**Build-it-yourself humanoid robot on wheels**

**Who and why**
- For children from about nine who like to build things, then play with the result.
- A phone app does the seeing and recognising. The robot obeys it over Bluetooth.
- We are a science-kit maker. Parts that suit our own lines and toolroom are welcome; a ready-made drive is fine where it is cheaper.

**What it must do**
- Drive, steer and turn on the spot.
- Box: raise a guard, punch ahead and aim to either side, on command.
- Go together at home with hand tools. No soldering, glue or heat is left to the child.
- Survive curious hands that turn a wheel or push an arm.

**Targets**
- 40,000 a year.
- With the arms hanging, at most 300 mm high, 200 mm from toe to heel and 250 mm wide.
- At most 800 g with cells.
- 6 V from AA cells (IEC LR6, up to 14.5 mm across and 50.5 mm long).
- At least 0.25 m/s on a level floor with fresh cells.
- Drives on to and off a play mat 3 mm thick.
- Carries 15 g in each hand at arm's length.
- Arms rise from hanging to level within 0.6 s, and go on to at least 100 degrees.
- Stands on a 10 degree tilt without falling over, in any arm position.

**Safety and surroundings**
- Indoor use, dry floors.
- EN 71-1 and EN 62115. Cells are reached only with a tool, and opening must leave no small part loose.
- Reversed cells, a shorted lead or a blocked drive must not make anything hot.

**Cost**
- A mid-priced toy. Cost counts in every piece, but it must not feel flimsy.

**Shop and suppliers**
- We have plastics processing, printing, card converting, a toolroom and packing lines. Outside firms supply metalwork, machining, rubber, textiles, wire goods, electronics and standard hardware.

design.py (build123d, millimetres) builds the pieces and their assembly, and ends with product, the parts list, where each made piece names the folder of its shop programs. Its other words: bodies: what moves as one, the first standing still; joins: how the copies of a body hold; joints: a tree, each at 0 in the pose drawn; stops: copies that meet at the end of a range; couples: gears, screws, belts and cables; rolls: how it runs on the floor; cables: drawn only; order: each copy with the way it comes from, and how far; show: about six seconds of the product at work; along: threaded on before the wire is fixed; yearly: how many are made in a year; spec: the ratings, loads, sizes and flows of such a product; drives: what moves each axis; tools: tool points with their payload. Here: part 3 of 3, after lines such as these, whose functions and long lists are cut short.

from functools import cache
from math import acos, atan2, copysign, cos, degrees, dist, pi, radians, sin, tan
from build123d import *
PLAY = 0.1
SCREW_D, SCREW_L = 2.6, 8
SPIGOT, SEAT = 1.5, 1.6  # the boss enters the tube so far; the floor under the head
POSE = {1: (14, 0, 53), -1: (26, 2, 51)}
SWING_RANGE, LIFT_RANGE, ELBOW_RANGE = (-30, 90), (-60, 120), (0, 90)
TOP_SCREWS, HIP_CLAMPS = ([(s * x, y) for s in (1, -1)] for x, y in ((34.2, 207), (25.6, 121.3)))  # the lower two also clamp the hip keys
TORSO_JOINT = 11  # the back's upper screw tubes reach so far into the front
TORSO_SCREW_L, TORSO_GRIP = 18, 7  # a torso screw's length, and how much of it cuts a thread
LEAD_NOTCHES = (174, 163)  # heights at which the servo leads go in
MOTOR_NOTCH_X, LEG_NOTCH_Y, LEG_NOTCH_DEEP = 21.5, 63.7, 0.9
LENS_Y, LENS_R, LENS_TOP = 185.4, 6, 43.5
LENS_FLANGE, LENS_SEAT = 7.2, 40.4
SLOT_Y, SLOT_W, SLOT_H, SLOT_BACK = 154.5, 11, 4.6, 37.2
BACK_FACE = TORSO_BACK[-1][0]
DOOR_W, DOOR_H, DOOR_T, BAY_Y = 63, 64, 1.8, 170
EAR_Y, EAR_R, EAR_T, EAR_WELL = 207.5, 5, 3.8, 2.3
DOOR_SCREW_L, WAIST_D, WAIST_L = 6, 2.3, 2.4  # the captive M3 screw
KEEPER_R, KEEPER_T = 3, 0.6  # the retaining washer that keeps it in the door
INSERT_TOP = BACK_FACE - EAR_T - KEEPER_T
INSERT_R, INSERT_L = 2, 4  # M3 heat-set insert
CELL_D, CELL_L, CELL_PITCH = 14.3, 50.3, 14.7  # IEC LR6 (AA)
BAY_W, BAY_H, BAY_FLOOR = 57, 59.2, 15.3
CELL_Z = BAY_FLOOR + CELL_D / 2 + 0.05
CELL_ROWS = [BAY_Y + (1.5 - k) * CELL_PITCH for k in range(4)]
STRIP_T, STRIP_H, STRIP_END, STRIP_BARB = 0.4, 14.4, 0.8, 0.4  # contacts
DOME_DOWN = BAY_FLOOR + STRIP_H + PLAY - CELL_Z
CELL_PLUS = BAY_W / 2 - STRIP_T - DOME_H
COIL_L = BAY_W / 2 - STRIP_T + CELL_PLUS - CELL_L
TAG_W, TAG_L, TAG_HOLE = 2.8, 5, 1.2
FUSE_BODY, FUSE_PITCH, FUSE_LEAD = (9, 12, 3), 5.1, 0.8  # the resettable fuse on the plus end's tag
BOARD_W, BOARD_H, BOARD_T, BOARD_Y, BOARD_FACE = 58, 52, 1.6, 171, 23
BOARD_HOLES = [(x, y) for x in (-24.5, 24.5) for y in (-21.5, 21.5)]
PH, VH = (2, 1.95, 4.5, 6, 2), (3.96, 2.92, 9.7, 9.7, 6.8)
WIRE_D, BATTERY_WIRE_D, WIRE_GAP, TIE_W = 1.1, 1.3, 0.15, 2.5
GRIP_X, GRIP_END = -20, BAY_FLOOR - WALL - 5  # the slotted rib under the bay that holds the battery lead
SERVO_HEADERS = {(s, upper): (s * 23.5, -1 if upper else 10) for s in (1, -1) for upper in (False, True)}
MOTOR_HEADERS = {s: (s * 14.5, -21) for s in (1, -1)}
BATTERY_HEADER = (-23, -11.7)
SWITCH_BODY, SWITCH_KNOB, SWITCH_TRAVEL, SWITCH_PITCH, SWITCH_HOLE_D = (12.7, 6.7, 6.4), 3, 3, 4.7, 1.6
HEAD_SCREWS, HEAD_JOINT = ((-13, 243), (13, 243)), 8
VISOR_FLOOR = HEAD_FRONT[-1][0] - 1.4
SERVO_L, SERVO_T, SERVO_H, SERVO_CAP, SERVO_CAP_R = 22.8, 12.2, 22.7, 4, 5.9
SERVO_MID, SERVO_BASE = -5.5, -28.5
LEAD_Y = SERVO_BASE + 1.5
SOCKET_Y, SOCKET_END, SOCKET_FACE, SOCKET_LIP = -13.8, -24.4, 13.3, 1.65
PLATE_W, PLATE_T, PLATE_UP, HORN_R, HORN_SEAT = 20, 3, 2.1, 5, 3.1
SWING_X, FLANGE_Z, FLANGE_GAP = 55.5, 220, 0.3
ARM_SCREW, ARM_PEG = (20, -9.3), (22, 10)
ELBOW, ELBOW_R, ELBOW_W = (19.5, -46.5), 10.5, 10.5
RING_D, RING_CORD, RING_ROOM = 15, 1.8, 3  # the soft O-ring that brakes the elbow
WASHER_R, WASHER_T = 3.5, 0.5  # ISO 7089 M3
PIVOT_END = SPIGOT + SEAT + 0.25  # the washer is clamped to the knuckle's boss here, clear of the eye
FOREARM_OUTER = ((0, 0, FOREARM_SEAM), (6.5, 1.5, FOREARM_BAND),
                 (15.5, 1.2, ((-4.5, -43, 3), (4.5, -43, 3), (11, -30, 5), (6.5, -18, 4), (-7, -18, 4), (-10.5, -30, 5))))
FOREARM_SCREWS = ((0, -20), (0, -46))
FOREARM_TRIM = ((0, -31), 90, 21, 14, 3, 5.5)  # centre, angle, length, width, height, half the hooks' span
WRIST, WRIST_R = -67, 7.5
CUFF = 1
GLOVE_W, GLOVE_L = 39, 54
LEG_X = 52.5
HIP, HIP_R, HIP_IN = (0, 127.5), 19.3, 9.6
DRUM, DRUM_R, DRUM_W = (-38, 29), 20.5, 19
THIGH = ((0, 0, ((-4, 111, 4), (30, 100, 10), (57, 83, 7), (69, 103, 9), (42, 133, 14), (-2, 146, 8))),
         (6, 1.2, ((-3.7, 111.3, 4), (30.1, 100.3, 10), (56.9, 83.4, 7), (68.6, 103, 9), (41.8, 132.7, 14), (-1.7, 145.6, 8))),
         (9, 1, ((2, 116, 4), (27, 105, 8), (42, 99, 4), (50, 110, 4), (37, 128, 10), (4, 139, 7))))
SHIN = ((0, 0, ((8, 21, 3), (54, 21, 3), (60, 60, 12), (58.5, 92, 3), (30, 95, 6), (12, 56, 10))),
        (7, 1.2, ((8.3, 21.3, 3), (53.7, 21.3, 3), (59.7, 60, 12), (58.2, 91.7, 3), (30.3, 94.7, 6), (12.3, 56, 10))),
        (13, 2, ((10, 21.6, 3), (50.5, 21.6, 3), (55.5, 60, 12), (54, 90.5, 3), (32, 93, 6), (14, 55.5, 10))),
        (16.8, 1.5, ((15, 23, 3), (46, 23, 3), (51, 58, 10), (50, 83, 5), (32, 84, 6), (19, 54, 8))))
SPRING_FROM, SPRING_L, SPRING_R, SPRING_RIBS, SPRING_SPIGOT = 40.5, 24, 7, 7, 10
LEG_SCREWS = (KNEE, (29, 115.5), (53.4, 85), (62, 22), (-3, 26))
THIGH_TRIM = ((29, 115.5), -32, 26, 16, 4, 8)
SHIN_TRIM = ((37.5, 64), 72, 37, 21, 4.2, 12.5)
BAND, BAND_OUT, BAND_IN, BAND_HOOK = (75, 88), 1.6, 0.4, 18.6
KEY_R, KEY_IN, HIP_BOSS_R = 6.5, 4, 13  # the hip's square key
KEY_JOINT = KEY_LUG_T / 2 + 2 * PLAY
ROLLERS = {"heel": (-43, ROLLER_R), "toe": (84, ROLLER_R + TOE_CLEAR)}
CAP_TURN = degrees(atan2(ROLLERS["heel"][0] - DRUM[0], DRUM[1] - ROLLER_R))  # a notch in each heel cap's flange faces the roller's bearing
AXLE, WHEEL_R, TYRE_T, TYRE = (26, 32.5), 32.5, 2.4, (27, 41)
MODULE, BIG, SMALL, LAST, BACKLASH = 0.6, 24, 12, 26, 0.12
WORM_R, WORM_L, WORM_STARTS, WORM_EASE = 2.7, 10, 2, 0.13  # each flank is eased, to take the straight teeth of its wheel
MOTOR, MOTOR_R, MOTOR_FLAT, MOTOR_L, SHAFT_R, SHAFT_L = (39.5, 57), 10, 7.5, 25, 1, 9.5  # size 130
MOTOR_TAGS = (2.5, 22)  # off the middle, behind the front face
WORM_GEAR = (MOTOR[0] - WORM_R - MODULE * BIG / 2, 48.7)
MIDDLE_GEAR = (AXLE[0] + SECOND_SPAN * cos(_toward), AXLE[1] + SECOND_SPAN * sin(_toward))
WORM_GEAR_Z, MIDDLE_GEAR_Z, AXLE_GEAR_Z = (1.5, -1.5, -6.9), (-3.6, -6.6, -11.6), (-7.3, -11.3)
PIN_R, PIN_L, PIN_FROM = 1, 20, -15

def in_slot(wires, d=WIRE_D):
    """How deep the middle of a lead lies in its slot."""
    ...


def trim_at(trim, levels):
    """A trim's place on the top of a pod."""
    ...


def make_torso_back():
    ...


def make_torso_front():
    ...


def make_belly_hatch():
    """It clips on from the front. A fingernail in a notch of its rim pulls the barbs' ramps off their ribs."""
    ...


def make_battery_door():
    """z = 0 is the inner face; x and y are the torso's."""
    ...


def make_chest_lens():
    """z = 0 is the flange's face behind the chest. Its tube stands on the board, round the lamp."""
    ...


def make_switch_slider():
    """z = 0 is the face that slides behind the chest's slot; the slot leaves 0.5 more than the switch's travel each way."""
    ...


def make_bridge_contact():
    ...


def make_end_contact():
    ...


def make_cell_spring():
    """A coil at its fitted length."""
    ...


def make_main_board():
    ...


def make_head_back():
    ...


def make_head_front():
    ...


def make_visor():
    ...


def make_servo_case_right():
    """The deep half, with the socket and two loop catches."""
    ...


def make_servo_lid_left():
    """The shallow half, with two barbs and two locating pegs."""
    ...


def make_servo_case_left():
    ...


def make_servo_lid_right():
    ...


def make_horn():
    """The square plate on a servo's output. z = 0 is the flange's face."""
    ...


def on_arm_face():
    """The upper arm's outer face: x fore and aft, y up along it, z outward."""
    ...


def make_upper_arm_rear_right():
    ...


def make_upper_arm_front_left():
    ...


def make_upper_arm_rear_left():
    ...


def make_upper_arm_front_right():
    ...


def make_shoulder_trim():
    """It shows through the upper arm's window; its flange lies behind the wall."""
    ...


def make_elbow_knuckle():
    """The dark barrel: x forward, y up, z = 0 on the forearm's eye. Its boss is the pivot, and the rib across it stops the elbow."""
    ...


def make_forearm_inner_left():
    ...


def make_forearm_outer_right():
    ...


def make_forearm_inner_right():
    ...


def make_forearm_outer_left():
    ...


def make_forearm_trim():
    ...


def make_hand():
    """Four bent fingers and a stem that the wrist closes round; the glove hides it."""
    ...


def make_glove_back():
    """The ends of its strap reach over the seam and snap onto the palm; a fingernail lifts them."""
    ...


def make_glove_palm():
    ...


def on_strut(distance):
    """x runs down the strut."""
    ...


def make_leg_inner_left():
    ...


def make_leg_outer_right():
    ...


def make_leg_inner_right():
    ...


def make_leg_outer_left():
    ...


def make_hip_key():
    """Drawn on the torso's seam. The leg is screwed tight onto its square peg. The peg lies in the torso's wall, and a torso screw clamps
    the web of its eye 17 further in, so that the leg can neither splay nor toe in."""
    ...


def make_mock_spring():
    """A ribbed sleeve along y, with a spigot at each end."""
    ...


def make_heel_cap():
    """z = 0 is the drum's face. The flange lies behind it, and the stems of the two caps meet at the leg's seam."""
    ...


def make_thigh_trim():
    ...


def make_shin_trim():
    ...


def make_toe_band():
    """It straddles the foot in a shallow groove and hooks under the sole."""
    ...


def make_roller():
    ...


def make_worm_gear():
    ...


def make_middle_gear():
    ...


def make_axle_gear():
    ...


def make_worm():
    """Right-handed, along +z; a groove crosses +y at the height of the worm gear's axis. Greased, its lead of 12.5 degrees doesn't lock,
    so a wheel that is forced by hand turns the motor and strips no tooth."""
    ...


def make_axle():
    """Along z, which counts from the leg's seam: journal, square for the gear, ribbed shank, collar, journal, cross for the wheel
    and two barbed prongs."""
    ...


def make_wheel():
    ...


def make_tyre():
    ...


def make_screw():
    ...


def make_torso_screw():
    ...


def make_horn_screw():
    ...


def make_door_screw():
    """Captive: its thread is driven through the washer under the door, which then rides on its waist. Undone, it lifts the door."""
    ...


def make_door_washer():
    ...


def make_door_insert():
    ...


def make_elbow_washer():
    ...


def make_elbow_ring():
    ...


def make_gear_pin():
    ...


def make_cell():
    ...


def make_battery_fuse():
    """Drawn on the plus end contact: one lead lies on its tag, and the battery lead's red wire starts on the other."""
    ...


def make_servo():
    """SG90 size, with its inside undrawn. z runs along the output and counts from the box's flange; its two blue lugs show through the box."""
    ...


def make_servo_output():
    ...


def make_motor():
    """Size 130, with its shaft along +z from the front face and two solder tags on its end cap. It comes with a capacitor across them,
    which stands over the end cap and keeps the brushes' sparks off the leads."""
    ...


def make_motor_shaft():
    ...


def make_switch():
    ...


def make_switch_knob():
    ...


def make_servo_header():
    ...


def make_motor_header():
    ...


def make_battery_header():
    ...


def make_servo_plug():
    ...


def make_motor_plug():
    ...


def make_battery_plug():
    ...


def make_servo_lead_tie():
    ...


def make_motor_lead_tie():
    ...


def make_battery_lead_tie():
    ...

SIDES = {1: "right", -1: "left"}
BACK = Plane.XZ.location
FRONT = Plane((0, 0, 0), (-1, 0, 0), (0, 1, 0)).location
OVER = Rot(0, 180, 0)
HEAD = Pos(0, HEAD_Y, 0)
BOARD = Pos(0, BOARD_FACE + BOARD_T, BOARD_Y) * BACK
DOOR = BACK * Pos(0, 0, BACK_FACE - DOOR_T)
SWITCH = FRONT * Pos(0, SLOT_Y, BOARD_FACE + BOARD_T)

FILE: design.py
LEG = Plane((LEG_X, 0, 0), (0, 1, 0), (1, 0, 0)).location
MOTOR_AT = LEG * Plane((*MOTOR, 0), (0, 0, 1), (0, -1, 0)).location
LOWER_BOX = Plane((SWING_X, SERVO_MID, FLANGE_Z), (0, -1, 0), (-1, 0, 0)).location
OUTPUT = Plane((0, 0, 0), (0, 0, 1), (0, 1, 0)).location
LIFT_Z = FLANGE_Z + FLANGE_GAP + SOCKET_FACE


def sided(s, place):
    """A place on the right side, or its mirror image on the left."""
    p = Plane(place)
    return place if s > 0 else Plane((-p.origin.X, p.origin.Y, p.origin.Z), (p.x_dir.X, -p.x_dir.Y, -p.x_dir.Z),
                                     (-p.z_dir.X, p.z_dir.Y, p.z_dir.Z)).location


def shoulder(s):
    return Pos(SWING_X, SERVO_MID, LIFT_Z) * Rot(0, 0, POSE[s][0]) * Pos(-SOCKET_Y, -SERVO_MID, 0)


def upper_box(s):
    return shoulder(s) * Plane((0, 0, 0), (0, 1, 0), (0, 0, -1)).location


def arm(s):
    return shoulder(s) * Rot(POSE[s][1], 0, 0) * BACK


def elbow(s):
    return arm(s) * Pos(*ELBOW) * Rot(0, 90, 0)


def forearm(s):
    return elbow(s) * Rot(0, 0, POSE[s][2])


def wrist(s):
    return forearm(s) * Pos(0, WRIST)


def glove(s):
    return wrist(s) * Pos(0, CUFF)


def boxes(s):
    return LOWER_BOX, upper_box(s)


def horn(s, k):
    return boxes(s)[k] * OUTPUT * Rot(0, 0, POSE[s][k])


def from_inside(x, y):
    """A screw's place in the inner half of a limb."""
    return Pos(x, y, -SPIGOT - SEAT) * OVER


def meshed(a, teeth_a, turn_a, b, teeth_b):
    """How far the gear at b is turned, so that its gaps take the teeth of the gear at a."""
    line = degrees(atan2(b[1] - a[1], b[0] - a[0]))
    return line + 90 - (0.5 - (line - 90 - turn_a) * teeth_a / 360) * 360 / teeth_b


TORSO_SCREWS = [BACK * Pos(x, y, joint + SEAT) for places, joint in ((TOP_SCREWS, -TORSO_JOINT), (HIP_CLAMPS, KEY_JOINT)) for x, y in places]
ARM_SCREWS = (lambda s: arm(s) * Pos(*ARM_SCREW, SPIGOT + SEAT), lambda s: elbow(s) * OVER * Pos(0, 0, PIVOT_END + WASHER_T),
              *(lambda s, at=at: forearm(s) * from_inside(*at) for at in FOREARM_SCREWS))
MIDDLE_TURN = meshed(WORM_GEAR, SMALL, 0, MIDDLE_GEAR, BIG)
AXLE_AT = LEG * Pos(*AXLE) * Rot(0, 0, meshed(MIDDLE_GEAR, SMALL, MIDDLE_TURN, AXLE, LAST))
HEEL_CAP = LEG * Pos(*DRUM) * Rot(0, 0, CAP_TURN)


def contact_at(s, y):
    return BACK * Plane((s * BAY_W / 2, y, CELL_Z + DOME_DOWN), (0, -s, 0), (-s, 0, 0)).location


def cell_at(row):
    """z = 0 is the minus end; the plus ends point right and left in turn."""
    s = (-1) ** row
    return BACK * Pos(s * (CELL_PLUS - CELL_L), CELL_ROWS[row], CELL_Z) * Rot(0, s * 90, 0)


SERVO_SOCKETS = [BOARD * Pos(*at, BOARD_T) * Rot(0, 0, 90) for at in SERVO_HEADERS.values()]
MOTOR_SOCKETS = [BOARD * Pos(*at, BOARD_T) for at in MOTOR_HEADERS.values()]
BATTERY_SOCKET = BOARD * Pos(*BATTERY_HEADER, BOARD_T) * Rot(0, 0, 90)
# A tie behind each wall that a lead passes takes a pull off its plug or its solder tags
SERVO_TIES = [Plane((38.9, in_slot(3), z), (0, 1, 0), (1, 0, 0)).location for z in LEAD_NOTCHES]
MOTOR_TIES = [Plane((MOTOR_NOTCH_X, in_slot(2), 110.2), (0, 1, 0), (0, 0, 1)).location,
              Plane((LEG_X, 20.4, LEG_NOTCH_Y), (0, 0, 1), (0, 1, 0)).location]
GRIP_Y = -GRIP_END - in_slot(2, BATTERY_WIRE_D)
BATTERY_TIE = Plane((GRIP_X - 2.1, GRIP_Y, BAY_Y), (0, 1, 0), (1, 0, 0)).location

if __name__ == "__main__":
    screw, horn_plate, horn_screw, servo, output = make_screw(), make_horn(), make_horn_screw(), make_servo(), make_servo_output()

    pairs = lambda piece, *places: [sided(s, place(s) if callable(place) else place) * piece for s in SIDES for place in places]
    copies = lambda piece, places: [place * piece for place in places]
    assembly = Compound(children=[
        FRONT * make_torso_front(),  # Torso front-1
        BACK * make_torso_back(),  # Torso back-1
        FRONT * make_belly_hatch(),  # Belly hatch-1
        FRONT * Pos(0, LENS_Y, LENS_SEAT - PLAY) * make_chest_lens(),  # Chest lens-1
        DOOR * make_battery_door(),  # Battery door-1
        BACK * Pos(0, EAR_Y, BACK_FACE - EAR_WELL) * make_door_screw(),  # Door screw-1
        BACK * Pos(0, EAR_Y, INSERT_TOP) * make_door_washer(),  # Door washer-1
        BACK * Pos(0, EAR_Y, INSERT_TOP) * make_door_insert(),  # Door insert-1
        *copies(make_bridge_contact(), [contact_at(s, BAY_Y + k * CELL_PITCH) for s, k in ((1, 1), (-1, 0), (1, -1))]),  # Bridge contact
        *copies(make_end_contact(), [contact_at(-1, y) for y in CELL_ROWS[::3]]),  # End contact
        *copies(make_cell_spring(), [cell_at(row) * Pos(0, 0, -COIL_L) for row in range(4)]),  # Cell spring
        *copies(make_cell(), [cell_at(row) for row in range(4)]),  # Cell
        contact_at(-1, CELL_ROWS[3]) * make_battery_fuse(),  # Battery fuse-1
        BOARD * make_main_board(),  # Main board-1
        SWITCH * make_switch(),  # Switch-1
        SWITCH * Pos(SWITCH_TRAVEL / 2, 0, SWITCH_BODY[2] - 3) * make_switch_knob(),  # Switch knob-1
        FRONT * Pos(SWITCH_TRAVEL / 2, SLOT_Y, SLOT_BACK - PLAY) * make_switch_slider(),  # Switch slider-1
        *copies(make_servo_header(), SERVO_SOCKETS),  # Servo header
        *copies(make_servo_plug(), SERVO_SOCKETS),  # Servo plug
        *copies(make_motor_header(), MOTOR_SOCKETS),  # Motor header
        *copies(make_motor_plug(), MOTOR_SOCKETS),  # Motor plug
        BATTERY_SOCKET * make_battery_header(),  # Battery header-1
        BATTERY_SOCKET * make_battery_plug(),  # Battery plug-1
        *pairs(make_servo_lead_tie(), *SERVO_TIES),  # Servo lead tie
        *pairs(make_motor_lead_tie(), *MOTOR_TIES),  # Motor lead tie
        BATTERY_TIE * make_battery_lead_tie(),  # Battery lead tie-1
        *copies(screw, [BOARD * Pos(x, y, BOARD_T) for x, y in BOARD_HOLES]),  # Board screw
        *copies(make_torso_screw(), TORSO_SCREWS),  # Torso screw
        HEAD * FRONT * make_head_front(),  # Head front-1
        HEAD * BACK * make_head_back(),  # Head back-1
        HEAD * FRONT * Pos(0, 0, VISOR_FLOOR) * make_visor(),  # Visor-1
        *copies(screw, [HEAD * BACK * Pos(x, y, HEAD_JOINT + SEAT) for x, y in HEAD_SCREWS]),  # Head screw
        *copies(make_servo_case_right(), boxes(1)),  # Servo case right
        *copies(make_servo_lid_right(), [box * OVER for box in boxes(1)]),  # Servo lid right
        *copies(make_servo_case_left(), [sided(-1, box) for box in boxes(-1)]),  # Servo case left
        *copies(make_servo_lid_left(), [sided(-1, box * OVER) for box in boxes(-1)]),  # Servo lid left
        *pairs(servo, LOWER_BOX * OUTPUT, lambda s: upper_box(s) * OUTPUT),  # Servo
        *pairs(output, lambda s: horn(s, 0), lambda s: horn(s, 1)),  # Servo output
        *copies(horn_plate, [horn(1, 0), horn(1, 1), sided(-1, horn(-1, 1))]),  # Red horn
        sided(-1, horn(-1, 0)) * horn_plate,  # Grey horn-1
        *pairs(horn_screw, lambda s: horn(s, 0) * Pos(0, 0, HORN_SEAT), lambda s: horn(s, 1) * Pos(0, 0, HORN_SEAT)),  # Horn screw
        arm(1) * make_upper_arm_rear_right(),  # Upper arm rear right-1
        arm(1) * OVER * make_upper_arm_front_right(),  # Upper arm front right-1
        sided(-1, arm(-1)) * make_upper_arm_rear_left(),  # Upper arm rear left-1
        sided(-1, arm(-1) * OVER) * make_upper_arm_front_left(),  # Upper arm front left-1
        *pairs(make_shoulder_trim(), lambda s: arm(s) * on_arm_face()),  # Shoulder trim
        *pairs(make_elbow_knuckle(), elbow),  # Elbow knuckle
        *pairs(make_elbow_ring(), lambda s: elbow(s) * Pos(0, 0, RING_ROOM / 2 + 0.2)),  # Elbow ring
        *pairs(make_elbow_washer(), lambda s: elbow(s) * OVER * Pos(0, 0, PIVOT_END)),  # Elbow washer
        *pairs(screw, *ARM_SCREWS),  # Arm screw
        forearm(1) * make_forearm_outer_right(),  # Forearm outer right-1
        forearm(1) * OVER * make_forearm_inner_right(),  # Forearm inner right-1
        sided(-1, forearm(-1)) * make_forearm_outer_left(),  # Forearm outer left-1
        sided(-1, forearm(-1) * OVER) * make_forearm_inner_left(),  # Forearm inner left-1
        *pairs(make_forearm_trim(), lambda s: forearm(s) * trim_at(FOREARM_TRIM, FOREARM_OUTER)),  # Forearm trim
        *pairs(make_hand(), wrist),  # Hand
        *pairs(make_glove_back(), glove),  # Glove back
        *pairs(make_glove_palm(), lambda s: glove(s) * OVER),  # Glove palm
        LEG * make_leg_outer_right(),  # Leg outer right-1
        LEG * OVER * make_leg_inner_right(),  # Leg inner right-1
        sided(-1, LEG) * make_leg_outer_left(),  # Leg outer left-1
        sided(-1, LEG * OVER) * make_leg_inner_left(),  # Leg inner left-1
        *pairs(screw, *(LEG * from_inside(x, y) for x, y in LEG_SCREWS)),  # Leg screw
        *copies(make_hip_key(), [BACK, FRONT]),  # Hip key
        *pairs(screw, LEG * Pos(*HIP, KEY_IN + SEAT - HIP_IN)),  # Hip screw
        *pairs(make_mock_spring(), LEG * on_strut(SPRING_FROM + SPRING_L / 2) * Rot(0, 0, 90)),  # Mock spring
        *pairs(make_heel_cap(), HEEL_CAP * Pos(0, 0, DRUM_W), HEEL_CAP * OVER * Pos(0, 0, DRUM_W)),  # Heel cap
        *pairs(make_thigh_trim(), LEG * trim_at(THIGH_TRIM, THIGH)),  # Thigh trim
        *pairs(make_shin_trim(), LEG * trim_at(SHIN_TRIM, SHIN)),  # Shin trim
        *pairs(make_toe_band(), LEG * Pos(BAND[0], 0) * Rot(0, 90, 0)),  # Toe band
        *pairs(make_roller(), *(LEG * Pos(x, y) for x, y in ROLLERS.values())),  # Roller
        *pairs(make_motor(), MOTOR_AT),  # Motor
        *pairs(make_motor_shaft(), MOTOR_AT),  # Motor shaft
        *pairs(make_worm(), MOTOR_AT * Pos(0, 0, 2)),  # Worm
        *pairs(make_gear_pin(), LEG * Pos(*WORM_GEAR, PIN_FROM), LEG * Pos(*MIDDLE_GEAR, PIN_FROM)),  # Gear pin
        *pairs(make_worm_gear(), LEG * Pos(*WORM_GEAR, WORM_GEAR_Z[0])),  # Worm gear
        *pairs(make_middle_gear(), LEG * Pos(*MIDDLE_GEAR, MIDDLE_GEAR_Z[0]) * Rot(0, 0, MIDDLE_TURN)),  # Middle gear
        *pairs(make_axle_gear(), AXLE_AT * Pos(0, 0, AXLE_GEAR_Z[0])),  # Axle gear
        *pairs(make_axle(), AXLE_AT),  # Axle
        *pairs(make_wheel(), AXLE_AT),  # Wheel
        *pairs(make_tyre(), AXLE_AT),  # Tyre
    ])


# ---------------------------------------------------------------- the product
def spot(s, place, *point):
    return [round(v, 3) for v in sided(s, place * Pos(*point) if point else place).position]


def way(s, place, *direction):
    return [round(v, 5) for v in sided(s, Location((0, 0, 0), place.orientation) * Pos(*direction)).position]


def put(copy, direction=None, travel=30):
    return {"put": copy if isinstance(copy, list) else [copy], **({"from": direction, "travel": travel} if direction else {})}


def made(material, finish, *names, **more):
    return {name: {"folder": name.lower().replace(" ", "_"), "material": material, "finish": finish, **more} for name in names}


def handed(*names):
    return [f"{name} {side}" for name in names for side in SIDES.values()]


def horn_copy(s, k):
    return {(1, 0): "Red horn-1", (1, 1): "Red horn-2", (-1, 0): "Grey horn-1", (-1, 1): "Red horn-3"}[s, k]


def numbered(name, count, first=1):
    return [f"{name}-{first + k}" for k in range(count)]


WHITE, GREY, ORANGE = "white plastic", "#3b3e41 plastic", "#ee7420 plastic"
LIMB_SHELLS = ("Upper arm rear", "Upper arm front", "Forearm outer", "Forearm inner", "Leg outer", "Leg inner")
SERVO_NAME = "micro servo SG90, 4.8 to 6 V, 0.17 N m, with gears, potentiometer and control board"
MOTOR_NAME = "DC motor size 130, 6 V 0.6 W, 5000 rpm, with knurled shaft and 100 nF suppression capacitor"
SWITCH_NAME = "slide switch SS-12D10, 5 A"
TAPPING = {"bought": f"TAPPING {SCREW_D}x{SCREW_L}", "finish": "blackened steel"}
NYLON = {"material": "PA6", "finish": WHITE}

pieces = {
    **made("ABS", WHITE, "Torso front", "Torso back", "Belly hatch", "Battery door", "Head front", "Head back", *handed(*LIMB_SHELLS)),
    **made("ABS", GREY, "Visor", "Switch slider", "Shoulder trim", "Elbow knuckle", "Forearm trim", "Hand", "Hip key", "Mock spring", "Heel cap",
           "Thigh trim", "Shin trim", "Toe band", "Wheel", *handed("Servo case", "Servo lid")),
    **made("PC", "#16324e plastic", "Chest lens"),
    **made("PP", ORANGE, "Glove back", "Glove palm"),
    **made("TPE", ORANGE, "Tyre"),
    **made("acetal (POM)", "#d8402a plastic", "Red horn", folder="horn"),
    **made("acetal (POM)", "#a9aaa8 plastic", "Grey horn", folder="horn"),
    **made("acetal (POM)", WHITE, "Worm gear", "Axle gear"),
    **made("acetal (POM)", GREY, "Axle", "Roller"),
    **made("PA6", "#efe8d2 plastic", "Worm", "Middle gear"),
    **made("steel DC01", "nickel", "Bridge contact", "End contact", flexible=True),  # the thin strip bows as its barbs go in between the ribs
    **made("spring steel", "nickel", "Cell spring"),
    **made("FR4", "green", "Main board"),
    **{name: TAPPING for name in ("Board screw", "Head screw", "Arm screw", "Leg screw", "Hip screw")},
    "Torso screw": {**TAPPING, "bought": f"TAPPING {SCREW_D}x{TORSO_SCREW_L}"},
    "Horn screw": {"bought": "TAPPING 2.2x6.5"},
    "Door screw": {"bought": f"captive pan head screw M3 x {DOOR_SCREW_L}, waisted to {WAIST_D}", "material": "steel", "finish": "nickel", "grams": 0.6,
                   "threads": [{"male": True, "d": 3, "pitch": 0.5, "from": [0, 0, -WAIST_L], "to": [0, 0, -DOOR_SCREW_L]}]},
    "Door washer": {"bought": f"retaining washer for M3, {WAIST_D} x {2 * KEEPER_R} x {KEEPER_T}", **NYLON, "grams": 0.02, "flexible": True},
    "Door insert": {"bought": f"INSERT M3x{INSERT_L}"},
    "Elbow washer": {"bought": "ISO7089 M3"},
    "Elbow ring": {"bought": f"O-ring {RING_D} x {RING_CORD}, 50 Shore A", "material": "rubber NBR", "finish": "black rubber", "grams": 0.16},
    "Gear pin": {"bought": f"ISO2338 {2 * PIN_R}x{PIN_L}"},
    "Cell": {"bought": "CELL AA", "grams": 23},
    "Servo": {"bought": SERVO_NAME, "material": "PC", "finish": "#1c2a8c plastic", "grams": 8.6},
    "Servo output": {"bought": SERVO_NAME, **NYLON, "grams": 0.4},
    "Motor": {"bought": MOTOR_NAME, "material": "steel", "finish": "zinc steel", "grams": 16},
    "Motor shaft": {"bought": MOTOR_NAME, "material": "steel", "finish": "steel", "grams": 0.8},
    "Switch": {"bought": SWITCH_NAME, "material": "steel", "finish": "zinc steel", "grams": 1.3},
    "Switch knob": {"bought": SWITCH_NAME, "material": "PA6", "finish": "black plastic", "grams": 0.1},
    "Servo header": {"bought": "JST PH header B3B-PH-K, 2 A", **NYLON, "grams": 0.2},
    "Servo plug": {"bought": "JST PH plug PHR-3, 2 A", **NYLON, "grams": 0.2},
    "Motor header": {"bought": "JST PH header B2B-PH-K, 2 A", **NYLON, "grams": 0.15},
    "Motor plug": {"bought": "JST PH plug PHR-2, 2 A", **NYLON, "grams": 0.15},
    "Battery header": {"bought": "JST VH header B2P-VH-FB-B, 7 A", **NYLON, "grams": 0.7},
    "Battery plug": {"bought": "JST VH plug VHR-2N, 7 A", **NYLON, "grams": 0.8},
    "Battery fuse": {"bought": "resettable fuse with two leads, 30 V, holds 1.6 A, trips at 3.2 A", "material": "PP", "finish": "#d9b03a plastic",
                     "grams": 0.6},
    **{name: {"bought": f"cable tie {TIE_W} x 100", **NYLON, "grams": 0.1} for name in ("Servo lead tie", "Motor lead tie", "Battery lead tie")},
}
AHEAD, BEHIND, ABOVE = [0, 1, 0], [0, -1, 0], [0, 0, 1]
HEADERS, PLUGS = ([*numbered(f"Servo {half}", 4), *numbered(f"Motor {half}", 2), f"Battery {half}-1"] for half in ("header", "plug"))
SPRUNG = ("End contact-1", "Bridge contact-1", "Bridge contact-2", "Bridge contact-3")  # the plate at each cell's minus end
bodies = {"body": [], "switch": ["Switch knob-1", "Switch slider-1"]}
joints = [{"name": "power", "type": "slide", "on": "body", "moves": "switch", "at": spot(1, SWITCH), "axis": [1, 0, 0], "range": [0, SWITCH_TRAVEL],
           "holds_by": ["Switch-1", "Switch knob-1"]}]
stops = [{"joint": "power", "at": at, "between": ["Switch knob-1", "Switch-1"]} for at in (0, SWITCH_TRAVEL)]
joins = [["Visor-1", "Head front-1", "snap"], ["Belly hatch-1", "Torso front-1", "snap"],
         ["Door insert-1", "Torso back-1", "press"],  # pressed in hot, so that the plastic flows into its knurl
         ["Door washer-1", "Door screw-1", "snap"],
         ["Battery fuse-1", "End contact-2", "solder"],
         *([spring, plate, "solder"] for spring, plate in zip(numbered("Cell spring", 4), SPRUNG)),  # its end coil is soft-soldered round the dome
         *([part, "Main board-1", "solder"] for part in ("Switch-1", *HEADERS)),
         *([*pair, "press"] for pair in zip(PLUGS, HEADERS))]  # a plug holds by its contacts and the maker's detent
couples, drives, tools, groups, arm_steps = [], [], [], [], []

for n, (s, side) in enumerate(SIDES.items(), 1):
    out, inward = [s, 0, 0], [-s, 0, 0]
    first, second = 2 * n - 1, 2 * n
    rear, front, outer, inner, leg_out, leg_in = (f"{name} {side}-1" for name in LIMB_SHELLS)
    arm_screw, elbow_screw, *forearm_screws = numbered("Arm screw", len(ARM_SCREWS), len(ARM_SCREWS) * (n - 1) + 1)
    knuckle, ring, washer = (f"Elbow {name}-{n}" for name in ("knuckle", "ring", "washer"))

    # the arm
    bodies[f"{side} shoulder"] = [f"Servo output-{first}", horn_copy(s, 0), f"Horn screw-{first}", f"Servo case {side}-2", f"Servo lid {side}-2",
                                  f"Servo-{second}"]
    bodies[f"{side} upper arm"] = [f"Servo output-{second}", horn_copy(s, 1), f"Horn screw-{second}", rear, front, f"Shoulder trim-{n}", arm_screw,
                                   knuckle, washer, elbow_screw]
    bodies[f"{side} forearm"] = [outer, inner, ring, *forearm_screws, f"Forearm trim-{n}", f"Hand-{n}", f"Glove back-{n}", f"Glove palm-{n}"]
    across = [s * v for v in way(s, shoulder(s), 1, 0, 0)]
    swing, lift, bend = ([end - now for end in ends] for ends, now in zip((SWING_RANGE, LIFT_RANGE, ELBOW_RANGE), POSE[s]))
    joints += [{"name": f"{side} swing", "type": "hinge", "on": "body", "moves": f"{side} shoulder", "at": spot(s, LOWER_BOX), "axis": [0, 0, s],
                "range": swing},
               {"name": f"{side} lift", "type": "hinge", "on": f"{side} shoulder", "moves": f"{side} upper arm", "at": spot(s, shoulder(s)),
                "axis": across, "range": lift},
               # The dry O-ring presses with 18 N and brakes with about 0.075 N m: the forearm and its load need 0.04, and a push on the
               # glove would force the lift servo at 0.11, so the elbow gives first. Swung inward, the glove meets the thigh: raise the arm first.
               {"name": f"{side} elbow", "type": "hinge", "on": f"{side} upper arm", "moves": f"{side} forearm", "at": spot(s, elbow(s)),
                "axis": across, "range": bend, "holds_by": [ring, knuckle], "after": {f"{side} lift": 45}}]
    stops += [{"joint": f"{side} elbow", "at": at, "between": [inner, knuckle]} for at in bend]
    drives += [{"joint": f"{side} {axis}", "by": [f"Servo-{k}", f"Servo output-{k}"], "rated": 0.08, "peak": 0.17, "speed": 300}
               for axis, k in (("swing", first), ("lift", second))]
    tools.append({"on": f"Glove back-{n}", "at": spot(s, glove(s), 0, -GLOVE_L / 2, 0), "payload_kg": 0.015})
    joins += [[*pair, "snap"] for pair in (
        (f"Servo case {side}-1", "Torso front-1"), (f"Servo case {side}-1", "Torso back-1"), (f"Servo case {side}-2", horn_copy(s, 0)),
        *((f"Servo lid {side}-{k}", f"Servo case {side}-{k}") for k in (1, 2)), (f"Forearm trim-{n}", outer), (f"Glove palm-{n}", f"Glove back-{n}"))]
    joins.append([ring, inner, "press"])  # it is the knuckle that presses it onto its spigot
    for k, box in enumerate(boxes(s)):
        along = way(s, box, 0, 1, 0)
        groups.append({"group": f"{side} box {k + 1}", "steps": [
            put([f"Servo-{first + k}", f"Servo output-{first + k}"]), put(horn_copy(s, k), along, 10), put(f"Horn screw-{first + k}", along, 12),
            put(f"Servo case {side}-{k + 1}", way(s, box, 0, 0, 1), 20), put(f"Servo lid {side}-{k + 1}", way(s, box, 0, 0, -1), 20)]})
    side_out, side_in, aft = way(s, elbow(s), 0, 0, 1), way(s, elbow(s), 0, 0, -1), way(s, arm(s), 0, 0, 1)
    groups.append({"group": f"{side} forearm", "steps": [
        put(inner), put(f"Hand-{n}", side_out), put(outer, side_out), put(forearm_screws, side_in), put(f"Forearm trim-{n}", side_out, 12),
        put(ring, side_out), put(knuckle, side_out), put(washer, side_in), put(elbow_screw, side_in),
        put(f"Glove back-{n}", side_out), put(f"Glove palm-{n}", side_in)]})
    groups.append({"group": f"{side} arm", "steps": [
        put(front), put(f"@{side} box 2", aft, 45), put(f"Shoulder trim-{n}", aft), put(f"@{side} forearm", aft, 45), put(rear, aft, 45),
        put(arm_screw, aft)]})
    arm_steps += [put(f"@{side} box 1", ABOVE, 45), put(f"@{side} arm", way(s, shoulder(s), 1, 0, 0), 45)]

    # the leg; its gears, pins and journals are greased
    turning = {"wheel": ([f"Axle-{n}", f"Axle gear-{n}", f"Wheel-{n}", f"Tyre-{n}"], AXLE),
               "middle gear": ([f"Middle gear-{n}"], MIDDLE_GEAR), "worm gear": ([f"Worm gear-{n}"], WORM_GEAR),
               "heel roller": ([f"Roller-{first}"], ROLLERS["heel"]), "toe roller": ([f"Roller-{second}"], ROLLERS["toe"])}
    for name, (parts, at) in turning.items():
        bodies[f"{side} {name}"] = parts
        joints.append({"name": f"{side} {name}", "type": "hinge", "on": "body", "moves": f"{side} {name}", "at": spot(s, LEG, *at),
                       "axis": [-1, 0, 0]})
    bodies[f"{side} rotor"] = [f"Motor shaft-{n}", f"Worm-{n}"]
    joints.append({"name": f"{side} rotor", "type": "hinge", "on": "body", "moves": f"{side} rotor", "at": spot(s, MOTOR_AT), "axis": ABOVE})
    couples += [{"follows": f"{side} {follows}", "drive": f"{side} {drive}", "ratio": ratio, "between": [f"{piece}-{n}" for piece in pair]}
                for follows, drive, ratio, pair in (("middle gear", "wheel", -LAST / SMALL, ("Middle gear", "Axle gear")),
                                                    ("worm gear", "middle gear", -BIG / SMALL, ("Worm gear", "Middle gear")),
                                                    ("rotor", "worm gear", BIG / WORM_STARTS, ("Worm", "Worm gear")))]
    # 5000 rpm free and 4.5 mN m at stall, through 52 : 1 at 47 %: 96 rpm, 0.33 m/s, 0.11 N m
    drives.append({"joint": f"{side} wheel", "by": [f"Motor-{n}", f"Motor shaft-{n}"], "rated": 0.035, "peak": 0.11, "speed": 575})
    joins += [[f"Worm-{n}", f"Motor shaft-{n}", "press"],  # on the shaft's knurl, 2.2 across, which is drawn smooth
              [f"Tyre-{n}", f"Wheel-{n}", "press"],  # stretched over the rim's bead
              [f"Wheel-{n}", f"Axle-{n}", "snap"], [f"Toe band-{n}", leg_in, "snap"],
              *([f"{name}-{n}", leg_out, "snap"] for name in ("Toe band", "Thigh trim", "Shin trim"))]
    groups += [{"group": f"{side} motor", "steps": [put([f"Motor-{n}", f"Motor shaft-{n}"]), put(f"Worm-{n}", [0, 0, -1], 12)]},
               {"group": f"{side} wheel", "steps": [put(f"Wheel-{n}"), put(f"Tyre-{n}", out, 20)]},
               {"group": f"{side} leg", "steps": [
                   put(leg_in), put(f"Heel cap-{second}", out), put(f"Hip key-{n}", inward, 12), put(f"Hip screw-{n}", out),
                   put(numbered("Gear pin", 2, first), out), put(f"Axle gear-{n}", out), put(f"Middle gear-{n}", out), put(f"Worm gear-{n}", out),
                   put(f"Axle-{n}", out), put(f"@{side} motor", out), {"put": [f"Motor lead tie-{second}"], "in_place": "tied"},
                   put(numbered("Roller", 2, first), out), put(f"Mock spring-{n}", out), put(f"Heel cap-{first}", out), put(leg_out, out, 50),
                   put(numbered("Leg screw", len(LEG_SCREWS), len(LEG_SCREWS) * (n - 1) + 1), inward),
                   put([f"Thigh trim-{n}", f"Shin trim-{n}"], out, 12), put(f"Toe band-{n}", ABOVE, 35), put(f"@{side} wheel", out, 25)]}]

order = [
    *groups,
    {"group": "head", "steps": [put("Head front-1"), put("Visor-1", AHEAD, 12), put("Head back-1", BEHIND), put(numbered("Head screw", 2), BEHIND)]},
    {"group": "board", "steps": [put("Main board-1"), put(HEADERS, BEHIND, 10), put(["Switch-1", "Switch knob-1"], AHEAD, 10)]},
    *({"group": f"contact {k}", "steps": [put(plate), put(f"Cell spring-{k}", [(-1) ** (k + 1), 0, 0], 8)]} for k, plate in enumerate(SPRUNG, 1)),
    {"group": "back", "steps": [put("Torso back-1"), put("Door insert-1", BEHIND, 12), *(put(f"@contact {k}", BEHIND, 25) for k in (1, 2, 3, 4)),
                                put("End contact-2", BEHIND, 25), put("Battery fuse-1", [1, 0, 0], 8),
                                {"put": ["Battery lead tie-1"], "in_place": "tied"}]},
    put("Torso front-1"), put("Chest lens-1", BEHIND, 50), put("Switch slider-1", BEHIND, 50), put("@board", BEHIND, 45),
    put(numbered("Board screw", 4), BEHIND, 40), put("@head", BEHIND, 40), put("@right leg", BEHIND, 125), put("@left leg", BEHIND, 125),
    # Each lead is plugged in and pressed into its slot. The arms lie beside the torso on their leads until it is closed, and so does the back,
    # on the battery lead's loop
    put(PLUGS, BEHIND),
    {"put": [*numbered("Servo lead tie", 4), "Motor lead tie-1", "Motor lead tie-3"], "in_place": "tied"},
    put("@back", BEHIND, 60), put(numbered("Torso screw", 4), BEHIND, 60), *arm_steps, put("Belly hatch-1", AHEAD, 45),
    put(numbered("Cell", 4), BEHIND, 25), put("Door washer-1", BEHIND, 10),
    {"put": ["Battery door-1"], "turn": {"at": [0, -BACK_FACE, BAY_Y - DOOR_H / 2], "axis": [1, 0, 0], "angle": 20},
     "path": [[0, -1, 4], [0, -25, 0]]},
    put("Door screw-1", BEHIND, 15),
]

# Supply: four AA cells, 6 V, through a resettable fuse on the plus end contact (holds 1.6 A, passes starting peaks, trips at 3.2 A on a
#   shorted lead) and by the battery lead to J7; then a MOSFET that blocks reversed cells and the slide switch, which is the only stop.
#   6 V rail, 1.2 A in use and 3.5 A if every drive stalls at once: four servos (0.6 A each) on J1 to J4; a DRV8847 double bridge for
#   the wheel motors on J5 and J6, which limits each to 0.5 A and sleeps until the module wakes it. Each motor has 100 nF across its tags.
#   Shunts carry the wheels' and the servos' currents to two analogue inputs, so that the module cuts off a drive that stalls.
#   3.3 V rail, 60 mA with radio bursts of 350: a MIC5219 (500 mA) for the Bluetooth module and the chest lamp. A diode and 1000 uF before it
#   bridge 25 ms, while starting motors pull the cells down.
#   Each servo's potentiometer and driver lie in the servo; its third wire (green: swing, white: lift) is the module's pulse output.
#   There are no brakes, fans or other sensors. The module's firmware is no part of this design.
SWING_LOOP = ((56, -21, 192), (62, -28.5, 187), (67, -32.5, 178), (68, -29, 169), (63, -19, 167), (54, -7.5, 171.5))
LIFT_LOOPS = {1: ((40.5, 10, 242.5), (48, 4, 249), (59, -8, 250.5), (68.5, -19, 247), (73, -26, 238.5), (74, -29, 226),
                  (71, -28, 212), (65.5, -24.5, 197), (59, -17, 181), (53, -9, 167)),
              -1: ((43, 7, 241.5), (52, 2, 245.5), (62, -8, 246.5), (69, -19, 244.5), (71.3, -26, 237), (70, -29, 225),
                   (64.5, -28, 210), (59, -24.5, 195), (55, -16, 179), (52, -8, 167))}
MOTOR_LOOP = ((51.5, 7.5, 62.5), (45, 4, 62), (36, 2.5, 68.5), (27.5, 1.8, 85), (22.5, 1.5, 98))
# 110 long from its grip to the plug, so that the back can lie beside the front; it is stowed between the bay and the board
BATTERY_LOOP = ((-6, -9, 168), (8, -7, 170), (16, -4.5, 180), (11, -2, 191), (-2, -1, 192), (-11, -1, 182), (-15, -2, 170))
cables = []


def lead(colours, stations, socket, series=PH, d=WIRE_D, starts=None):
    """Wires side by side, running smoothly through stations (body, point, and, where something holds them, the way across the wires).
    That way's length, if more than 1, spreads them. They end in the plug on socket, the first colour on pin 1, the second on pin 2 and so on."""
    points, across, rows = [Vector(*station[1]) for station in stations], Vector(*stations[0][2]), []
    for i, (p, (body, _, *held)) in enumerate(zip(points, stations)):
        heading = sum(((b - a).normalized() for a, b in zip(points[max(i - 1, 0):], points[max(i, 1):i + 2])), Vector()).normalized()
        across = Vector(*held[0]) * copysign(1, across.dot(Vector(*held[0]))) if held else across.normalized()
        across = (across - heading * across.dot(heading)).normalized() * across.length
        rows.append((body, p, heading, across))
    pitch, _, _, height, out = series
    for k, colour in enumerate(colours):
        aside = k - (len(colours) - 1) / 2
        wire = [*(starts or {}).get(colour, ()), *((body, p + across * aside * (d + WIRE_GAP), heading) for body, p, heading, across in rows),
                *(("body", (socket * Pos(aside * pitch, 0, height + out + gap)).position, AHEAD) for gap in (2.5, 0))]
        cables.append({"d": d, "finish": f"{colour} plastic",
                       "through": [[body, [round(v, 2) for v in p], [round(v, 3) for v in heading]] for body, p, heading in wire]})


for n, (s, side) in enumerate(SIDES.items()):
    through = lambda points, *across, body="body": [(body, (s * x, y, z), *across) for x, y, z in points]
    for upper, (box, loop, notch) in enumerate(zip(boxes(s), (SWING_LOOP, LIFT_LOOPS[s]), LEAD_NOTCHES)):
        carrier = f"{side} shoulder" if upper else "body"
        lead(("black", "red", "white" if upper else "green"), [  # ground, 6 V, pulse
            *((carrier, spot(s, box, SERVO_MID + SERVO_L / 2 + d, LEAD_Y, 0), way(s, box, 0, 0, -1)) for d in (0, 3.5)),
            *through(loop[:6], body=carrier), *through(loop[6:]),
            *through(((x, in_slot(3), notch) for x in (46, 43, 37.5, 34)), AHEAD)], SERVO_SOCKETS[2 * n + upper])
    lead(("red", "black"), [
        *through([(LEG_X, MOTOR[0] - MOTOR_R - 2, MOTOR[1] + MOTOR_TAGS[1] - 0.15)], (2 * MOTOR_TAGS[0] / (WIRE_D + WIRE_GAP), 0, 0)),
        *through([(LEG_X, 27, 73)], (1.5, 0, 0)), *through([(LEG_X, 25.2, 66.5)], (0.7, 0.5, -0.5)),
        *through(((LEG_X, y, LEG_NOTCH_Y) for y in (21.8, 18.5, 13)), ABOVE), *through(MOTOR_LOOP),
        *through(((MOTOR_NOTCH_X, in_slot(2), z) for z in (102, 105, 111.5, 113)), AHEAD), *through(((18.5, 2, 120), (16, 3.5, 140)))],
        MOTOR_SOCKETS[n])
TAGS = {colour: [("body", (STRIP_T + 0.2 - BAY_W / 2, TAG_L - BAY_FLOOR - 1.6, z), (0.3, 0.3, up))]
        for colour, z, up in (("black", CELL_ROWS[0], -0.9), ("red", CELL_ROWS[3] + FUSE_PITCH, 0.9))}  # red starts on the fuse's free lead
lead(("red", "black"), [*(("body", (GRIP_X + x, GRIP_Y, BAY_Y), AHEAD) for x in (-4, -1, 2)), *(("body", at) for at in BATTERY_LOOP)],
     BATTERY_SOCKET, VH, BATTERY_WIRE_D, TAGS)

product = {
    "name": "AIRO build-it-yourself robot on wheels",
    "yearly": 40000,
    "pieces": pieces,
    "bodies": bodies,
    "joins": joins,
    "joints": joints,
    "stops": stops,
    "couples": couples,
    "drives": drives,
    "tools": tools,
    # it tips backward at 21 degrees with hanging arms, and at 16 with both arms stretched right back; forward at 24 or more
    "rolls": {"along": AHEAD, "wheels": [["right wheel", "Tyre-1"], ["left wheel", "Tyre-2"],
                                         ["right heel roller", "Roller-1"], ["left heel roller", "Roller-3"]]},
    "cables": cables,
    "order": order,
    "show": [{"move": {"roll": 120, "right lift": 45, "left lift": 45}, "seconds": 1.4},
             {"move": {"right lift": 95, "right swing": 22, "left swing": -30, "left lift": 25}, "seconds": 0.8},
             {"move": {"right lift": 25, "right swing": -25, "left swing": 18, "left lift": 92}, "seconds": 0.8},
             {"move": {"right lift": 110, "left lift": 106, "right swing": -20, "left swing": -26}, "seconds": 1},
             {"move": {"right lift": 40, "left lift": 36, "right swing": 0, "left swing": 0}, "seconds": 0.7},
             {"move": {"roll": 0, "right lift": 0, "left lift": 0}, "seconds": 1.4}],
    "spec": {"grams": 650, "volts": 6, "size": [211, None, 256]},
}
